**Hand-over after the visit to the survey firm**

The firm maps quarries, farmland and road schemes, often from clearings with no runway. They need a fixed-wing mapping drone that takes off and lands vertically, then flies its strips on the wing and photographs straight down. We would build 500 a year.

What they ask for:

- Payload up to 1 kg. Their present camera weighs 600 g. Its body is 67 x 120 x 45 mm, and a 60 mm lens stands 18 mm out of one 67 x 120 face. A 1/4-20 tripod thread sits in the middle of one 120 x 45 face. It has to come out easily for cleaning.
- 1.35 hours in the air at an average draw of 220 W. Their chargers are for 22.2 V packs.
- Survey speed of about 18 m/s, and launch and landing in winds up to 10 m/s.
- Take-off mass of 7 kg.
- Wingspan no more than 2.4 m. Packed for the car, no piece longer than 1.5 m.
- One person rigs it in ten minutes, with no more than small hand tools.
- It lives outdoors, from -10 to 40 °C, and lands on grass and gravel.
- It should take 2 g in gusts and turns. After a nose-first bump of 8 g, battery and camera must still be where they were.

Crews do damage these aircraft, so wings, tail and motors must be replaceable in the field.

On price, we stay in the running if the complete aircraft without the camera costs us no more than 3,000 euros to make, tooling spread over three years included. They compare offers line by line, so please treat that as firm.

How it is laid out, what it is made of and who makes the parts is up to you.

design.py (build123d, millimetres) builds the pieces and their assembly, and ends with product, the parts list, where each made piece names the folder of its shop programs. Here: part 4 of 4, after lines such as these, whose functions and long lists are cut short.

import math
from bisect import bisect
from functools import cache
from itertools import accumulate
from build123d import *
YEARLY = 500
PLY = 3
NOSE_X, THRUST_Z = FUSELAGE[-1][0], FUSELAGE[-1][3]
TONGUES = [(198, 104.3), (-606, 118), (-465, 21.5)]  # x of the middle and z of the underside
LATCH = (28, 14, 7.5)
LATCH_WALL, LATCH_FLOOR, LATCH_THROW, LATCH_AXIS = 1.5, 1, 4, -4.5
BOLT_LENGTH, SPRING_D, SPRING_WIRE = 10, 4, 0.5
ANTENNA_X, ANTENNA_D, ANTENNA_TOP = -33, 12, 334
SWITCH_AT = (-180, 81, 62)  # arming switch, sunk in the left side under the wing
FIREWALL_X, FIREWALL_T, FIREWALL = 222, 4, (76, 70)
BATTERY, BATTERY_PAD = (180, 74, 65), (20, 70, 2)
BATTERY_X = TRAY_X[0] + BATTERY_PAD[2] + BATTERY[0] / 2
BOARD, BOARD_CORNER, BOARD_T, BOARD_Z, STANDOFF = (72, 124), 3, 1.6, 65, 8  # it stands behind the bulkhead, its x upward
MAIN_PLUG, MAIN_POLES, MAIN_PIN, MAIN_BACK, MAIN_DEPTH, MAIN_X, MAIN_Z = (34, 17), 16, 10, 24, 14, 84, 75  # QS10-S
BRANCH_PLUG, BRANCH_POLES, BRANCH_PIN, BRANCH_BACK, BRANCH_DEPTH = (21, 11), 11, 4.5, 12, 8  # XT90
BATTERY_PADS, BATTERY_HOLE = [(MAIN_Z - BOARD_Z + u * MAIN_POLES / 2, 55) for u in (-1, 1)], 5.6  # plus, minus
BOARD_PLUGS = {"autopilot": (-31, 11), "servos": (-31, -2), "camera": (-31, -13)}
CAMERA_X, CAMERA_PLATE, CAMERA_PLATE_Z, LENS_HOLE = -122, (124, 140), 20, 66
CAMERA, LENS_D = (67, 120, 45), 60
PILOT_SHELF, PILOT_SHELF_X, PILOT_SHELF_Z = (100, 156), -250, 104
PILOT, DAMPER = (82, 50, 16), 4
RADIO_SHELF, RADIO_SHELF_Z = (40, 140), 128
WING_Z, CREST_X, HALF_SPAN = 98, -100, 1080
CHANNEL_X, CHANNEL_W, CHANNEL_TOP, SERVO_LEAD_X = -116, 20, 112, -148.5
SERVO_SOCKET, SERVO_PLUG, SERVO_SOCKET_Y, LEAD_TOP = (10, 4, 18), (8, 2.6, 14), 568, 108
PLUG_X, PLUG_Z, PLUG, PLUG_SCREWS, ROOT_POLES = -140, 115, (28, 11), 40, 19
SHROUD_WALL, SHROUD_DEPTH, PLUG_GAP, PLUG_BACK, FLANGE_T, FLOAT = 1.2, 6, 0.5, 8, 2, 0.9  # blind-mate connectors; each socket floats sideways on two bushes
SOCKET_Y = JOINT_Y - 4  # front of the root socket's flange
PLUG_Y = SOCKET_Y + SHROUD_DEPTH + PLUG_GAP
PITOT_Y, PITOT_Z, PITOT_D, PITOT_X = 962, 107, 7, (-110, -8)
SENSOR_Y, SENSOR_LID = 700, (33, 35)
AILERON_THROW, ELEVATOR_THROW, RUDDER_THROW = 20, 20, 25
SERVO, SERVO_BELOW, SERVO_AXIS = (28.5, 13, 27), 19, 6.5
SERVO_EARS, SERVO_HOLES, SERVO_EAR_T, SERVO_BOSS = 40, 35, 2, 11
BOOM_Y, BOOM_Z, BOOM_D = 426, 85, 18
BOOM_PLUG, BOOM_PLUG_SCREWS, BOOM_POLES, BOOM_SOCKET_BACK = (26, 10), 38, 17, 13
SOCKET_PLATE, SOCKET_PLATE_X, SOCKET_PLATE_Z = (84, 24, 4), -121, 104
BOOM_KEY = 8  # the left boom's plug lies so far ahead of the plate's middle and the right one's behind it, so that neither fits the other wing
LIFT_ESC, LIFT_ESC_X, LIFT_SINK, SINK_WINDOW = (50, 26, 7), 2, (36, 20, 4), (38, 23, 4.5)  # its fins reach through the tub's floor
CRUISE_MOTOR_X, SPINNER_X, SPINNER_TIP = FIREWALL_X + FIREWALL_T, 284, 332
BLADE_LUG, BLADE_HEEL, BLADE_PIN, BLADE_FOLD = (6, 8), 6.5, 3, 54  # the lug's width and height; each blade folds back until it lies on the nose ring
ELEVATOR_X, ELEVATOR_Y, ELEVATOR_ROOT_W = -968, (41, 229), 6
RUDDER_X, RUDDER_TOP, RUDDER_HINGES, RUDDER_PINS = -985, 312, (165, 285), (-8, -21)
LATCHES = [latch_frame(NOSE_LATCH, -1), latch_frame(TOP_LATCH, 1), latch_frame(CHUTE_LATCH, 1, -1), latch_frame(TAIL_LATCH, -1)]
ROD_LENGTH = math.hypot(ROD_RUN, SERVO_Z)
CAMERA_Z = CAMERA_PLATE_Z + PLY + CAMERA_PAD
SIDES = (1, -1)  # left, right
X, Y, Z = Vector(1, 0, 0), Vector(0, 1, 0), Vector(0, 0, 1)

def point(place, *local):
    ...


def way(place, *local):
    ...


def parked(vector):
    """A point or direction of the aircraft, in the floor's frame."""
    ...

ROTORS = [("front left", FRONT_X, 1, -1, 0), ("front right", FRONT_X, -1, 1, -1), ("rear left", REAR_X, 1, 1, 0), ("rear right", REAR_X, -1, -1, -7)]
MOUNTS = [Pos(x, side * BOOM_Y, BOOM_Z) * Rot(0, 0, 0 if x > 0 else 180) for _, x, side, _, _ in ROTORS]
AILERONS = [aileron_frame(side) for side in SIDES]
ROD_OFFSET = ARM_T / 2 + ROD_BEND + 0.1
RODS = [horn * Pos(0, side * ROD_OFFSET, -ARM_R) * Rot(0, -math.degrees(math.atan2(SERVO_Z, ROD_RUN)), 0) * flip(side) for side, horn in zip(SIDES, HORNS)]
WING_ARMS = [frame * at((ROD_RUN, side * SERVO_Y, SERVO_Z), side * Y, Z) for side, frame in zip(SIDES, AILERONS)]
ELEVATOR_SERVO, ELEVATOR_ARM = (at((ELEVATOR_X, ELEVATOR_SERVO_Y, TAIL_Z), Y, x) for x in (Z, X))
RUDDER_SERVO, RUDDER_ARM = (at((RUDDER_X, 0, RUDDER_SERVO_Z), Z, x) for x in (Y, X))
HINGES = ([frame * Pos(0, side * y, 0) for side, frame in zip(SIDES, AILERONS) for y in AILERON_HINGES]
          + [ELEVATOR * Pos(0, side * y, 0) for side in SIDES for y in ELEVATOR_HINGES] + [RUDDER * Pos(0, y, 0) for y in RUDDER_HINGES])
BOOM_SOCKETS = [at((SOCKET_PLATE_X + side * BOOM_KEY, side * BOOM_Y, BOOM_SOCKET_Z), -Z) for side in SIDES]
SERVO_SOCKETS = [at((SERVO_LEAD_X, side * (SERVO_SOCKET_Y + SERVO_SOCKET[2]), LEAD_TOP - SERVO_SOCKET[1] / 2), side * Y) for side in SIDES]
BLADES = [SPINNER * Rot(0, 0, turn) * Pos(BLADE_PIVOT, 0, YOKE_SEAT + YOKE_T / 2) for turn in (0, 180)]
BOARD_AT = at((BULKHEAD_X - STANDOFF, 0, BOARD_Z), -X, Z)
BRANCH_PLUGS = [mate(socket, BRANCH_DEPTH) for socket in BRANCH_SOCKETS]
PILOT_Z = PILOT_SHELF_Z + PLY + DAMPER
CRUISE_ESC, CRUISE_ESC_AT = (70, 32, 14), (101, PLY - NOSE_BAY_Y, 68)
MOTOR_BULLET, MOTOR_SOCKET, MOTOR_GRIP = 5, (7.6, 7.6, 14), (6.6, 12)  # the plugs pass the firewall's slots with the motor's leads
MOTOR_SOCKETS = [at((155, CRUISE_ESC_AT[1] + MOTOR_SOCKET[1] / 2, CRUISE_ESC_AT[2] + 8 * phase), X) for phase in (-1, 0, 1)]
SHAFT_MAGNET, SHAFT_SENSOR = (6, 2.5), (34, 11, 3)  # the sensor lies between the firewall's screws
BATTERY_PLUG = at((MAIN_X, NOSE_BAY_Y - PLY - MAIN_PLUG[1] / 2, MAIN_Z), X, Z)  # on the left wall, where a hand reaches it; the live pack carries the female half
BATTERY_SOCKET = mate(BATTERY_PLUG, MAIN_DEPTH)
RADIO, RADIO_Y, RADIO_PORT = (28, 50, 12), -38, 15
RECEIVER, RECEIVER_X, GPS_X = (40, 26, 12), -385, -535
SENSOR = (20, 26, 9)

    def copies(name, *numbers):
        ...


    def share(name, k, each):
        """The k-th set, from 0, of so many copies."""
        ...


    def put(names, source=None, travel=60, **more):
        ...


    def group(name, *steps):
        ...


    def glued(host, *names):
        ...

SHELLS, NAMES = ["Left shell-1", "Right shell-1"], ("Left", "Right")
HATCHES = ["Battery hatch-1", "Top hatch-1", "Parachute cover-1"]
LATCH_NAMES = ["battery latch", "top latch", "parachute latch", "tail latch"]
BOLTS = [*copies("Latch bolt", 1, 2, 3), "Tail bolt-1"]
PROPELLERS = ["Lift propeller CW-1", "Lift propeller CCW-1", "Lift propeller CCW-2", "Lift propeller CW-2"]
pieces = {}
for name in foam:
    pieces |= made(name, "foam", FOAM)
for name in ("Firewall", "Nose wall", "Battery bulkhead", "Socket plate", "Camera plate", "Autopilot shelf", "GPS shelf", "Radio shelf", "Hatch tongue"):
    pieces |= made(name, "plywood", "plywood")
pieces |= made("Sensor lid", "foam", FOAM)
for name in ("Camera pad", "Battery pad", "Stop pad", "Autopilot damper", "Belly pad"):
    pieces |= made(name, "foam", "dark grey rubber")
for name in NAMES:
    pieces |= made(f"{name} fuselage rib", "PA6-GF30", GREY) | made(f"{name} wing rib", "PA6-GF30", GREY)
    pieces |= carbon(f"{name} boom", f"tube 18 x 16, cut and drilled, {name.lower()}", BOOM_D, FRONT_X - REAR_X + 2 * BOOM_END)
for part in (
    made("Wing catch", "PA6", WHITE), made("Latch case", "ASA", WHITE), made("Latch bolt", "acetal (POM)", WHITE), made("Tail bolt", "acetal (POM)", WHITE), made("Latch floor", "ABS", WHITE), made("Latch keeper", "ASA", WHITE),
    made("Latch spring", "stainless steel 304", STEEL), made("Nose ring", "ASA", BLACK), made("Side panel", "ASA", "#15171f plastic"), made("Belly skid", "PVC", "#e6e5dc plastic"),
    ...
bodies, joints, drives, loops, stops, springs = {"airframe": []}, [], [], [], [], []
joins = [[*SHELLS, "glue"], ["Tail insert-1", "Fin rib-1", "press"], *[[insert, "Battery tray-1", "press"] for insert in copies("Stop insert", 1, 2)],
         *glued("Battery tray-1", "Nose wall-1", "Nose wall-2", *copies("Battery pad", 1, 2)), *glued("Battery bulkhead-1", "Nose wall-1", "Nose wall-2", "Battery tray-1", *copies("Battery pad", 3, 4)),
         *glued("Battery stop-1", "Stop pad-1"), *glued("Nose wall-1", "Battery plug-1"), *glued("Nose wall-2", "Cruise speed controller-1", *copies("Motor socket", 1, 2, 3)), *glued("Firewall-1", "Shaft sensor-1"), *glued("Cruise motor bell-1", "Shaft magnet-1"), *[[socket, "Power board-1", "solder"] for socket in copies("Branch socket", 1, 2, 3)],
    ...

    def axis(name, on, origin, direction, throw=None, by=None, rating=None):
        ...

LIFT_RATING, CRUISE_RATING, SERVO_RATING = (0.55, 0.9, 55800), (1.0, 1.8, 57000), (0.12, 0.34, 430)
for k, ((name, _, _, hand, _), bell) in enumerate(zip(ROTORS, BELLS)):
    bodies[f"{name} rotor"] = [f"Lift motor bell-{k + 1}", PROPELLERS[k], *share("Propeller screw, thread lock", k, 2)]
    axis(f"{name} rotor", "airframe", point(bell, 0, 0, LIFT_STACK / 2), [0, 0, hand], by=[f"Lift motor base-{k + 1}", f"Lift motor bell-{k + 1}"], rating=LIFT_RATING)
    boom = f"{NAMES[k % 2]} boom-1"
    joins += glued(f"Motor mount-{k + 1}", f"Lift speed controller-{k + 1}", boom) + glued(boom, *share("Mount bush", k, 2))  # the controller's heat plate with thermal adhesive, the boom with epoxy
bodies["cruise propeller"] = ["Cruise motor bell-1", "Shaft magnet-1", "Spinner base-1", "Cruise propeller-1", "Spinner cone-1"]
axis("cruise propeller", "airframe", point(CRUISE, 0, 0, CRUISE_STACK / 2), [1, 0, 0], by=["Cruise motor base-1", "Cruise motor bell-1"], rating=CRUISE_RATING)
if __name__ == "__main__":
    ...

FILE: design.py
    for n, pivot in enumerate(BLADES, 1):  # spinning throws the blades out, and the airstream folds them once the controller has braked
        name = f"cruise blade {n}"
        bodies[name] = [f"Cruise blade-{n}"]
        joints.append({"name": name, "type": "hinge", "on": "cruise propeller", "moves": name, "at": parked(pivot.position), "axis": parked(way(pivot, 0, 1, 0)), "range": [0, BLADE_FOLD], "holds_by": "load"})
        stops.append({"joint": name, "at": 0, "between": [f"Cruise blade-{n}", "Cruise propeller-1"]})
    for k, (side, name) in enumerate(zip(SIDES, NAMES)):
        n, wing, aileron, span = k + 1, f"{name} wing-1", f"{name.lower()} aileron", way(AILERONS[k], 0, 1, 0)
        bodies[f"{aileron} servo"] = [f"Aileron servo output-{n}"]
        bodies[f"{aileron} rod"] = [f"Pushrod-{n}", *share("Rod collar", k, 2), *share("Collar screw, thread lock", k, 2)]
        bodies[aileron] = [f"{name} aileron-1", f"Aileron horn-{n}", f"Horn backplate-{n}", *share("Horn screw", k, 3), *share("Hinge eye", k, 3)]
        axis(f"{aileron} servo", "airframe", point(WING_ARMS[k], 0, 0, SERVO_BOSS - 3), span, AILERON_THROW, [f"Aileron servo case-{n}", f"Aileron servo output-{n}"], SERVO_RATING)
        axis(f"{aileron} rod", f"{aileron} servo", point(RODS[k], ROD_LENGTH, -ROD_OFFSET, 0), span)
        axis(aileron, "airframe", point(HINGES[3 * k + 1], 0, 0, 0), span)  # arm and horn are of one length, so it has the servo's throw
        loops.append({"between": [f"{aileron} rod", aileron], "at": parked(point(RODS[k], 0, -ROD_OFFSET, 0)), "axis": parked(span)})
        joins += glued(SHELLS[k], f"Nose wall-{n}", f"Tail stiffener-{n}", f"Belly pad-{n}", f"{name} fuselage rib-1", "Firewall-1", "Camera plate-1", "Autopilot shelf-1", "GPS shelf-1", "Radio shelf-1",
                       "Nose ring-1", "Tail fitting-1", "Belly skid-1", *copies("Latch keeper", 1, 2, 3))
        joins += glued(wing, f"{name} wing rib-1", f"Front spar-{n}", f"Rear spar-{n}", f"Wing cover-{n}", f"Sensor lid-{n}", f"Socket plate-{n}", f"Servo socket-{n}", f"Servo frame-{n}", *share("Hinge fork", k, 3))
        joins += glued(f"{name} boom-1", f"Boom plug-{n}", *share("Boom bush", k, 2)) + [[joiner, f"{name} fuselage rib-1", "clamp"] for joiner in copies("Joiner", 1, 2)]
        joins += glued(f"{name} wing rib-1", f"Front spar-{n}", f"Rear spar-{n}") + glued(f"Front spar-{n}", f"Boom saddle-{2 * n - 1}") + glued(f"Rear spar-{n}", f"Boom saddle-{2 * n}")
        joins += glued(f"{name} aileron-1", *share("Hinge eye", k, 3)) + glued(f"Elevator-{n}", f"Elevator root-{n}", *share("Elevator pin", k, 2), *share("Hinge eye", k + 3, 2))
        joins += [[f"Wing catch-{n}", f"{name} fuselage rib-1", "snap"]] + glued(f"Elevator root-{n}", *share("Elevator pin", k, 2))
    bodies["elevator"] = ["Tail servo output-1", "Elevator yoke-1", *copies("Yoke screw, thread lock", 1, 2), *copies("Elevator", 1, 2), *copies("Elevator root", 1, 2), *copies("Root screw, nylon patch", 1, 2),
                          *copies("Elevator pin", 1, 2, 3, 4), *copies("Hinge eye", 7, 8, 9, 10)]
    bodies["rudder"] = ["Tail servo output-2", "Rudder foot-1", "Rudder-1", *copies("Hinge eye", 11, 12)]
    axis("elevator", "airframe", point(ELEVATOR_ARM, 0, 0, SERVO_BOSS - 3), [0, 1, 0], ELEVATOR_THROW, ["Tail servo case-1", "Tail servo output-1"], SERVO_RATING)
    axis("rudder", "airframe", point(RUDDER_ARM, 0, 0, SERVO_BOSS - 3), [0, 0, 1], RUDDER_THROW, ["Tail servo case-2", "Tail servo output-2"], SERVO_RATING)
    for k, (name, latch, host) in enumerate(zip(LATCH_NAMES, LATCHES, HATCHES + ["Tail fitting-1"])):
        case, bolt = f"Latch case-{k + 1}", BOLTS[k]
        bodies[name] = [bolt]
        joints.append({"name": name, "type": "slide", "on": "airframe", "moves": name, "at": parked(point(latch, -7, 0, LATCH_AXIS)), "axis": parked(way(latch, -1, 0, 0)), "range": [0, LATCH_THROW]})
        stops += [{"joint": name, "at": end, "between": [bolt, case]} for end in (0, LATCH_THROW)]
        springs.append({"copy": f"Latch spring-{k + 1}", "from": ["airframe", parked(point(latch, LATCH_WALL - LATCH[0], 0, LATCH_AXIS))], "to": [name, parked(point(latch, -LATCH_WALL - BOLT_LENGTH, 0, LATCH_AXIS))]})
        joins += glued(f"Latch floor-{k + 1}", case, host) + glued(host, f"Hatch tongue-{k + 1}") * (k < 3)

    def latch_steps(k):
        latch = LATCHES[k]
        under = way(latch, 0, 0, -1)
        return group(f"latch {k + 1}", put(f"Latch case-{k + 1}"), put(BOLTS[k], under, 15), put(f"Latch spring-{k + 1}", under, 15), put(f"Latch floor-{k + 1}", under, 15))

    def hinge_steps(numbers, ahead):
        return [put([f"Hinge fork-{n}", f"Hinge eye-{n}"], ahead, 20) for n in numbers]

    def wing_steps(k):
        side, name, n = SIDES[k], NAMES[k], k + 1
        out, ahead, span = side * Y, way(AILERONS[k], 1, 0, 0), way(AILERONS[k], 0, side, 0)
        steps = [group(f"{name} rib", put(f"{name} wing rib-1"), put(f"Wing catch-{n}", Z, 35), put(share("Catch screw", k, 2), -out, 15)),
                 group(f"{name} front spar", put(f"Front spar-{n}"), put(f"Boom saddle-{2 * n - 1}", -out, 350)), group(f"{name} rear spar", put(f"Rear spar-{n}"), put(f"Boom saddle-{2 * n}", out, 180)),
                 group(f"{name} aileron", put(f"{name} aileron-1"), *hinge_steps(range(3 * k + 1, 3 * k + 4), ahead), put(f"Aileron horn-{n}", -Z, 20), put(f"Horn backplate-{n}", Z, 20), put(share("Horn screw", k, 3), Z, 25))]
        wing = [put(f"{name} wing-1"), put(f"@{name} front spar", -Z), put(f"@{name} rear spar", -Z), put(f"@{name} rib", -out, 40), *[put("Pitot tube-1", X, 70), put("Airspeed sensor-1", -Z, 30)] * (side < 0),
                put(f"Root plug-{n}", -out, 25), put(share("Plug screw", k + 2, 2), -out, 20), put(f"Socket plate-{n}", -Z, 30), put([f"Servo socket-{n}", f"Servo plug-{n}"], -Z, 20),
                put(f"Wing cover-{n}", -Z), put([f"Boom socket-{n}", *share("Boom socket bush", k, 2)], -Z, 30), put(share("Socket screw", k, 2), -Z, 20), put(f"Sensor lid-{n}", -Z, 10),
                put(f"Servo frame-{n}", -Z, 30), put([f"Aileron servo case-{n}", f"Aileron servo output-{n}"], -Z, 30), put(f"Servo cover-{n}", -Z, 30), put(share("Cover screw", k, 4), -Z, 15),
                put(f"@{name} aileron", -ahead, 100), put(f"Pushrod-{n}", span, 15), put(share("Rod collar", k, 2), -span, 8), put(share("Collar screw, thread lock", k, 2), -Z, 8),
                put(f"@{name} boom", -Z, 40), put(share("Saddle bolt", k, 2), out, 35), put(share("Saddle nut", k, 2), -out, 12)]
        boom = [put(f"{name} boom-1"), put(share("Boom bush", k, 2), out, 22), put(f"Boom plug-{n}", Z, 20)]
        for m, away in ((k, X), (k + 2, -X)):
            steps.append(group(f"lift motor {m + 1}", put(f"Motor deck-{m + 1}"), put(f"Deck grommet-{m + 1}", Z, 10), put([f"Lift motor {part}-{m + 1}" for part in ("base", "windings", "bell")], Z, 20), put(share("Motor screw, thread lock", m, 4), -Z, 15)))
            boom += [put(share("Mount bush", m, 2), Z, 22), put(f"Motor mount-{m + 1}", away, 40), put(share("Mount bolt", m, 2), Z, 35), put(share("Mount nut", m, 2), -Z, 12), put(f"Lift speed controller-{m + 1}", Z, 30),
                     put(f"@lift motor {m + 1}", Z, 20), put(share("Deck screw, thread lock", m, 4), Z, 45)]
        return steps + [group(f"{name} boom", *boom), group(f"{name} wing", *wing), put(f"@{name} wing", out, 220)]

    def hatch_steps(k, up, hinge_x, angle):
        pivot = {"at": parked((hinge_x, 0, TONGUES[k][1] + PLY * (up > 0))), "axis": parked(Y), "angle": angle}
        free = math.copysign(18, LATCHES[k].position.X - hinge_x)
        return [latch_steps(k), group(f"hatch {k + 1}", put(HATCHES[k]), put(f"Hatch tongue-{k + 1}", -up * Z, 15), put(f"@latch {k + 1}", up * Z, 15)),
                put(f"@hatch {k + 1}", turn=pivot, path=[parked((free, 0, up * 3)), parked(up * 80 * Z)]), put(f"Latch keeper-{k + 1}", up * Z, 20)]  # the keeper is glued in over the shot bolt

    # Leads and hoses are laid before the shells and wing covers close
    order = [
        group("bulkhead", put("Battery bulkhead-1"), put(share("Board standoff", 0, 4), -X, 15), put(share("Board screw, nylon patch", 0, 4), X, 15), put(copies("Battery pad", 3, 4), X, 10)),
        group("power board", put("Power board-1"), put(copies("Branch socket", 1, 2), -X, 10), put("Branch socket-3", X, 10)),
        *[group(f"nose wall {k + 1}", put(f"Nose wall-{k + 1}"), put([f"Short spacer-{k + 1}", *share("Long spacer", k, 2)], side * Y, 10), put(share("Spacer screw, thread lock", k, 3), -side * Y, 15), put(part, -side * Y, 20))
          for k, (side, part) in enumerate(zip(SIDES, ("Battery plug-1", ["Cruise speed controller-1", *copies("Motor socket", 1, 2, 3)])))],
        group("nose frame", put("Battery tray-1"), put(copies("Stop insert", 1, 2), Z, 10), put(copies("Battery pad", 1, 2), Z, 10), put("Battery stop-1", Z, 10), put(copies("Stop screw, nylon patch", 1, 2), Z, 20), put("Stop pad-1", -X, 10),
              put("@bulkhead", -X, 20), put("@nose wall 1", Y, 30), put("@nose wall 2", -Y, 30),
              put("@power board", -X, 40), put(share("Board washer", 0, 4), -X, 10), put(share("Board screw, nylon patch", 1, 4), -X, 15), put("Branch plug-3", X, 12)),
        group("cruise motor", put("Firewall-1"), put([f"Cruise motor {part}-1" for part in ("base", "windings", "bell")], X, 20), put("Shaft magnet-1", -X, 10), put(share("Firewall washer", 0, 4), -X, 10), put(share("Firewall screw, thread lock", 0, 4), -X, 20),
              put("Shaft sensor-1", -X, 10)),
        group("camera mount", put("Camera plate-1"), put(copies("Camera pad", 1, 2), Z, 10), put("Camera bracket-1", Z, 10), put(copies("Bracket screw", 1, 2), Z, 45), put(copies("Bracket nut", 1, 2), -Z, 10)),
        group("radio", put("Radio shelf-1"), put(["Antenna socket-1", "Telemetry radio-1"], -Z, 20), put("Antenna nut-1", Z, 15)),
        group("left shell", put("Left shell-1"), put("Tail stiffener-1", -Y, 90)),
        put("Right shell-1"), put("Tail stiffener-2", Y, 90), *[put(name, Y, 110) for name in ("@nose frame", "@cruise motor", "@camera mount", "@radio", "Autopilot shelf-1", "GPS shelf-1", "@left shell")],
        put("Nose ring-1", X, 50), put("Side panel-1", -Y, 20),
        put("Belly skid-1", -Z), put(share("Skid screw, nylon patch", 0, 3), Y, 15), put(share("Skid screw, nylon patch", 1, 3), -Y, 15), put("Arming switch-1", Y, 25), put(copies("Belly pad", 1, 2), -Z, 10),
        latch_steps(3),
        group("tail fitting", put("Tail fitting-1"), put(["Tail servo case-1", "Tail servo output-1"], Z, 35), put("Servo screw-1", Y, 40), put(["Tail servo case-2", "Tail servo output-2"], Z, 35),
              put(copies("Servo screw", 2, 3), Z, 25), put("Elevator yoke-1", Z, 25), put(copies("Yoke screw, thread lock", 1, 2), Y, 30), put("@latch 4", Z, 15)),
        put("@tail fitting", Z, 50),
        *[step for k, (side, name) in enumerate(zip(SIDES, NAMES)) for step in (
            group(f"{name} root", put(f"{name} fuselage rib-1"), put(share("Pinch nut", k, 2), side * Y, 12), put(share("Pinch screw, nylon patch", k, 2), Z, 35)), put(f"@{name} root", side * Y, 30),
            put([f"Root socket-{k + 1}", *share("Root socket bush", k, 2)], side * Y, 25), put(share("Plug screw", k, 2), side * Y, 20))],
        put(copies("Branch plug", 1, 2), path=[parked(-60 * X), parked(90 * Z)]),
        put(copies("Motor plug", 1, 2, 3), path=[parked(12 * X), parked(12 * Y), parked(90 * Z)]),
        put("Camera-1", Z, 160), put("Tripod screw-1", path=[parked(-9 * X), parked(130 * Z)]),
        put(copies("Joiner", 1, 2), Y, 420),  # then the clamps are drawn shut
        *wing_steps(0), *wing_steps(1),
        *[group(f"elevator {k + 1}", put(f"Elevator-{k + 1}"), put(f"Elevator root-{k + 1}", -side * Y, 10), put(share("Elevator pin", k, 2), -side * Y, 30), *hinge_steps((7 + 2 * k, 8 + 2 * k), X)) for k, side in enumerate(SIDES)],
        group("rudder", put("Rudder-1"), put("Rudder foot-1", -Z, 20), *hinge_steps((11, 12), X)),
        group("tail", put("Tailplane-1"), put("Tail spar-1", -Z, 20), put("Fin rib-1", Z, 20), put("Tail insert-1", -Y, 10), put("Fin peg-1", Z, 60), put("Fin-1", Z, 90), put("@elevator 1", -X, 70), put("@elevator 2", -X, 70), put("@rudder", -X, 80)),
        put("@tail", Z, 60, aside={"Tail bolt-1": parked(LATCH_THROW * X)}), put("Tail screw, nylon patch-1", Y, 20), put(copies("Root screw, nylon patch", 1, 2), Z, 15),
        put(["Autopilot damper-1", "GPS receiver-1", "Radio receiver-1"], Z, 70), put("Autopilot-1", Z), put("Antenna-1", Z, 30),
        put("Battery-1", path=[parked(11 * Z), parked(25 * X), parked(130 * Z)]), put(copies("Battery strap", 1, 2), in_place="threaded"), put("Battery socket-1", path=[parked(16 * X), parked(-4 * Y), parked(90 * Z)]),
        *hatch_steps(0, 1, 207, 14), *hatch_steps(1, 1, -613, -5), *hatch_steps(2, -1, -470, 14),
        put("Spinner base-1", X, 30), put(["Cruise propeller-1", *copies("Cruise blade", 1, 2)], X, 30), put("Spinner cone-1", X, 20), put(PROPELLERS, Z, 20), put(share("Propeller screw, thread lock", 0, 8), Z, 20),
    ]

    # Rails
    #   22.2 V: battery (240 A peak) -> QS10-S (180 A, 300 A peak), the isolator -> 8 AWG -> shunts on the power board -> three branches, each with an 80 A fuse, an XT90 (90 A) and 12 AWG:
    #           to the cruise controller (80 A), and through each root and boom connector (80 A) to two lift controllers (2 x 40 A)
    #   5.2 V 3 A for the autopilot, 5.2 V 3 A for the servo rail and 8 V 2 A for the camera: one converter each on the power board, ahead of the fuses, so that a shorted branch leaves the controls alive
    #           Their plugs have four, two and three poles, so that none fits another rail
    # Motors: each lift motor has three leads of 16 AWG from the 40 A controller under it, fed by 14 AWG in the boom; the cruise motor has three of 12 AWG from its 80 A controller, with a bullet connector in each. The lift controllers sense position from the windings, the cruise controller from the shaft sensor.
    # Autopilot outputs: 1-4 lift controllers through the root and boom plugs, 5-6 aileron servos through the root plugs, 7 elevator and 8 rudder servo along the tail cone, 9 cruise controller, 10 camera trigger
    # Autopilot inputs: volts and amps from the power board, airspeed sensor (I2C, right root plug, two hoses from the pitot tube), GPS and compass, radio receiver, telemetry radio
    # Low battery: the autopilot returns at 21.6 V and lands at 20.4 V, since a cut-off in the pack would drop the aircraft
    # Stop: the arming switch and the radio's motor-stop command make the autopilot stop all five controllers; only the battery plug cuts their supply
    def lead(d, finish, *corners, bend=3.25):
        """A cable along straight runs, with bends of so many diameters."""
        spots = [Vector(corner) for corner in corners]
        runs = [(b - a).normalized() for a, b in zip(spots, spots[1:])]
        through = [(spots[0], runs[0])]
        for spot, before, after in zip(spots[1:], runs, runs[1:]):
            reach = max(bend * d * math.tan(math.radians(before.get_angle(after)) / 2), d)
            through += [(spot - before * reach, before), (spot + after * reach, after)]
        return {"d": d, "finish": finish, "through": [["airframe", parked(spot), parked(run)] for spot, run in through + [(spots[-1], runs[-1])]]}

    def servo_lead(*corners):
        """Three cores side by side: ground, 5 V and signal."""
        return [lead(1.2, f"{colour} rubber", *(Vector(corner) + Vector(0.9, 0.9, 0.9) * (k - 1) for corner in corners)) for k, colour in enumerate(("black", "red", "white"))]

    def from_board(name, z):
        """Out of one of the power board's small plugs, and up."""
        x, y, low = point(BOARD_AT, *BOARD_PLUGS[name], BOARD_T + 3)
        return [(x, y, low), (-56, y, low), (-56, y, z)]

    def into_pilot(x, y, z=141):
        return [(PILOT_SHELF_X + x, y, h) for h in (z, PILOT_Z + PILOT[2] - 4)]

    def through_shelf(x, y, z):
        return [(x, y, z), (x, y, 141)]

    def from_root(side, over, ahead=0):
        return [(x + ahead, side * y, z + over) for x, y, z in ((PLUG_X, PLUG_END, PLUG_Z), (PLUG_X, 145, PLUG_Z), (CHANNEL_X, 198, CHANNEL_Z))]

    def to_boom(side, lane, pole, over=0):
        end = SOCKET_PLATE_X + side * BOOM_KEY + pole * BOOM_POLES / 2
        return [(lane, side * 322, CHANNEL_Z + over), (end, side * 385, 112), (end, side * (BOOM_Y - BOOM_PLUG[1] / 2), 112)]

    def past_boom(side, ahead=0):
        return [(CHANNEL_X + ahead, side * y, z) for y, z in ((322, 110), (350, 119), (460, 119), (495, 110))]

    def along_wall(side, z, start=-82):
        """Leads are taped to the camera bay's walls, so that the camera lifts out between them."""
        return [(start, side * WALL_Y, z), (-205, side * WALL_Y, z + 8)]

    POLES, SIGNAL, HOSE = ("red rubber", "black rubber"), "dark grey rubber", "clear"
    RAIL, WALL_Y, CHANNEL_Z, CLEAR = -34, 68, 106, 4
    SOCKET_END, PLUG_END, ESC_END = SOCKET_Y - PLUG_BACK, PLUG_Y + PLUG_BACK, LIFT_ESC_X - LIFT_ESC[0] / 2
    cables = []
    for k, (pole, colour) in enumerate(zip(SIDES, POLES)):
        pack, (_, y, z) = point(BATTERY_SOCKET, -pole * MAIN_POLES / 2, 0, -MAIN_BACK), point(BATTERY_PLUG, -pole * MAIN_POLES / 2, 0, 0)
        feed, loop = point(BRANCH_PLUGS[2], -pole * BRANCH_POLES / 2, 0, -BRANCH_BACK), BATTERY_X + BATTERY[0] / 2 + 23
        cables += [lead(6.5, colour, pack, (loop, y, z), (loop, y - 44, z), (BATTERY_X + BATTERY[0] / 2, y - 44, z)),  # the loop lets the socket be drawn
                   lead(6.5, colour, (MAIN_X - MAIN_BACK, y, z), point(BOARD_AT, *BATTERY_PADS[k], 0)),
                   lead(4, colour, feed, feed + 20 * X, (45, -58, feed.Z), (CRUISE_ESC_AT[0] - CRUISE_ESC[0] / 2, -58, feed.Z))]
        for m, side in enumerate(SIDES):
            contact, lane, start = PLUG_X + pole * ROOT_POLES / 2, CHANNEL_X + 5 * pole, point(BRANCH_PLUGS[m], -pole * BRANCH_POLES / 2, 0, -BRANCH_BACK)
            cables += [lead(4, colour, start, start - 14 * X, (start.X - 14, side * WALL_Y, start.Z + 6 * pole), (contact, side * WALL_Y, PLUG_Z), (contact, side * SOCKET_END, PLUG_Z)),
                       lead(4, colour, (contact, side * PLUG_END, PLUG_Z), (contact, side * 145, PLUG_Z), (lane, side * 198, CHANNEL_Z), *to_boom(side, lane, pole))]
            for mount_at, ahead in ((MOUNTS[m], 1), (MOUNTS[m + 2], -1)):
                off = -pole * side * ahead
                cables.append(lead(3.5, colour, (BOOM_SOCKETS[m].position.X + ahead * BOOM_PLUG[0] / 2, side * (BOOM_Y - CLEAR * pole), BOOM_Z + CLEAR),
                                   *(point(mount_at, u, off * v, w) for u, v, w in ((-80, CLEAR, CLEAR), (-54, CLEAR, 2.5), (-41, 3.8, 1.5), (-32, 9, 0), (ESC_END, 9, -1)))))
    for m, side in enumerate(SIDES):
        _, _, z = SERVO_SOCKETS[m].position
        cables += [lead(3, SIGNAL, (PLUG_X, side * SOCKET_END, PLUG_Z), (PLUG_X, side * WALL_Y, 121), (-205, side * 66, 121), (-228, side * 52, 127), (-246, side * 30, 145), *into_pilot(RAIL, side * 11, 145)),
                   lead(2, SIGNAL, *from_root(side, -1), *to_boom(side, CHANNEL_X, 0, -1)),
                   *servo_lead(*from_root(side, 3.2), *past_boom(side), (CHANNEL_X, side * 520, 110), (SERVO_LEAD_X, side * 550, z), (SERVO_LEAD_X, side * SERVO_SOCKET_Y, z)),
                   *servo_lead(point(SERVO_SOCKETS[m], 0, 0, SERVO_PLUG[2] / 2), (SERVO_LEAD_X, side * 603.5, z))]
        for mount_at, ahead in ((MOUNTS[m], 1), (MOUNTS[m + 2], -1)):
            x = BOOM_SOCKETS[m].position.X + ahead * BOOM_PLUG[0] / 2
            cables.append(lead(2, SIGNAL, (x, side * BOOM_Y, BOOM_Z + CLEAR), (x + ahead * 5, side * BOOM_Y, BOOM_Z + CLEAR), (x + ahead * 18, side * BOOM_Y + ahead * CLEAR, BOOM_Z - CLEAR),
                               *(point(mount_at, *spot) for spot in ((-54, CLEAR, -CLEAR), (-49, 0, -2.6), (-41, 0, -2.6), (-32, 6, -3.2), (ESC_END, 6, -3.2)))))
    for phase in (-1, 0, 1):
        cables += [lead(3, POLES[1], *(point(mount_at, u, 3 * phase, w) for u, w in ((ESC_END, -2.9), (-32.4, -2.9), (-32.4, 15.8), (-14.5, 15.8))), bend=3.05) for mount_at in MOUNTS]
        z = THRUST_Z + 4.2 * phase
        mouth = MOTOR_SOCKETS[phase + 1].position
        cables += [lead(4, POLES[1], mouth - 19 * X, mouth - MOTOR_SOCKET[2] * X),
                   lead(4, POLES[1], mouth + MOTOR_GRIP[1] * X, mouth + 19 * X, (208, -22, z), (CRUISE_MOTOR_X + 6.5, -22, z))]
    cables += [
        lead(3, SIGNAL, *from_board("autopilot", 70), (-70, 40, 72), *along_wall(1, 72), *through_shelf(-260, 42, 90), *into_pilot(4, 16)),
        lead(3, POLES[0], *from_board("servos", 60), (-74, 36, 64), *along_wall(1, 66), *through_shelf(-278, 50, 86), *into_pilot(RAIL, 16)),
        lead(2, POLES[0], *from_board("camera", 78), (CAMERA_X + 22, -48, 78), (CAMERA_X + 22, -48, CAMERA_Z + CAMERA[2] - 3)),
        lead(2, SIGNAL, (CAMERA_X + 18, -48, CAMERA_Z + CAMERA[2] - 3), (CAMERA_X + 18, -48, 80), *along_wall(-1, 80, -115), *through_shelf(-266, -44, 92), *into_pilot(-14, -16)),  # trigger
        lead(2, SIGNAL, (66, -58, 81), (50, -58, 81), (20, -63.5, 84), (-56, -63.5, 84), *along_wall(-1, 68), *through_shelf(-280, -48, 86), *into_pilot(RAIL, -16)),  # cruise controller
        lead(2, SIGNAL, (136, -55, 80), (172, -58, 88), (208, -22, 96), (211, 0, 96), (FIREWALL_X - SHAFT_SENSOR[2], 0, 96)),  # shaft sensor
        lead(2, SIGNAL, *[(x, RADIO_Y - RADIO_PORT, RADIO_SHELF_Z - RADIO[2] / 2) for x in (ANTENNA_X - RADIO[0] / 2 + 4, -68)], (-68, -58, 76), *along_wall(-1, 74), *through_shelf(-250, -40, 86), *into_pilot(4, -16)),  # telemetry
        lead(2, POLES[1], (ANTENNA_X, 0, RADIO_SHELF_Z - 7), (ANTENNA_X, 0, 106), (ANTENNA_X, -20, 106), (ANTENNA_X, -20, RADIO_SHELF_Z - RADIO[2])),  # coaxial
        lead(2, SIGNAL, Vector(SWITCH_AT) - 10 * Y, Vector(SWITCH_AT) - 30 * Y, *through_shelf(-216, 40, 80), *into_pilot(22, 16)),  # arming switch
        lead(2, SIGNAL, (GPS_X + 25, 0, 101), (-490, 0, 101), (-420, 22, 103), (-330, 22, 112), *through_shelf(-302, 24, 112), *into_pilot(-14, 16)),  # GPS
        *servo_lead((RECEIVER_X + 14, 0, 104), (RECEIVER_X + 14, 0, 116), *through_shelf(-300, -22, 116), (-250, -30, 141), *into_pilot(22, -16)),  # receiver
        lead(2, SIGNAL, *from_root(-1, 2.6, 3), *past_boom(-1, 5), (CHANNEL_X + 5, SENSOR[1] / 2 - SENSOR_Y, 110)),
        *[lead(3, HOSE, (CHANNEL_X - 5, -SENSOR_Y - SENSOR[1] / 2, z), (CHANNEL_X - 5, -PITOT_Y, z), (PITOT_X[0], -PITOT_Y, z)) for z in (PITOT_Z - 1.5, PITOT_Z + 1.5)],
    ]

    for side, end in ((-1, [(-953, -17, 88), (ELEVATOR_X + SERVO[1] / 2 - 1, -17, 88)]), (1, [(RUDDER_X, 15, 89), (RUDDER_X, SERVO_AXIS - 1, 89)])):
        cables += servo_lead(*into_pilot(RAIL, side * 4, 137)[::-1], (-305, side * 30, 137), (-305, side * 30, 110), (-600, side * 30, 102), (-760, side * 11, 92), (-840, side * 11, 89), (-938, side * 11, 88), *end)

    SPIN = {f"{rotor[0]} rotor": 1 for rotor in ROTORS}
    product = {
        "name": "Fixed-wing VTOL mapping drone, 4+1 quadplane", "yearly": YEARLY, "pieces": pieces, "bodies": bodies, "joins": joins, "joints": joints, "loops": loops, "stops": stops, "springs": springs,
        "drives": drives, "cables": cables, "order": order, "balances": True,
        "tools": [{"on": "Camera plate-1", "at": parked((CAMERA_X + 45, 0, CAMERA_PLATE_Z + PLY)), "payload_kg": 1}],  # the rated load, of which the camera as drawn is 600 g
        "show": [{"move": {name: 1440 for name in SPIN}, "seconds": 1.6, "steady": True},  # climb
                 {"move": {name: 2520 for name in SPIN} | {"cruise propeller": 1080, "elevator": 12}, "seconds": 1.4, "steady": True},  # transition
                 {"move": {"cruise propeller": 2160, "left aileron servo": 20, "right aileron servo": -20, "elevator": 20, "rudder": 25}, "seconds": 1.2, "steady": True},  # turn onto the next strip
                 {"move": {"cruise propeller": 3240, "left aileron servo": -20, "right aileron servo": 20, "elevator": -20, "rudder": -25}, "seconds": 1.2, "steady": True},
                 {"move": {name: 3600 for name in SPIN} | {"cruise propeller": 3600, "left aileron servo": 0, "right aileron servo": 0, "elevator": 0, "rudder": 0}, "seconds": 0.8, "steady": True},  # back to the hover
                 {"move": {name: 4680 for name in SPIN} | {f"cruise blade {n}": BLADE_FOLD for n in (1, 2)}, "seconds": 0.8, "steady": True}],  # land
        "spec": {"grams": 7000, "size": [2 * HALF_SPAN, None, None], "volts": 22.2, "watts": 220, "run_hours": 1.35, "use": "outdoor", "celsius": [-10, 40]},
    }
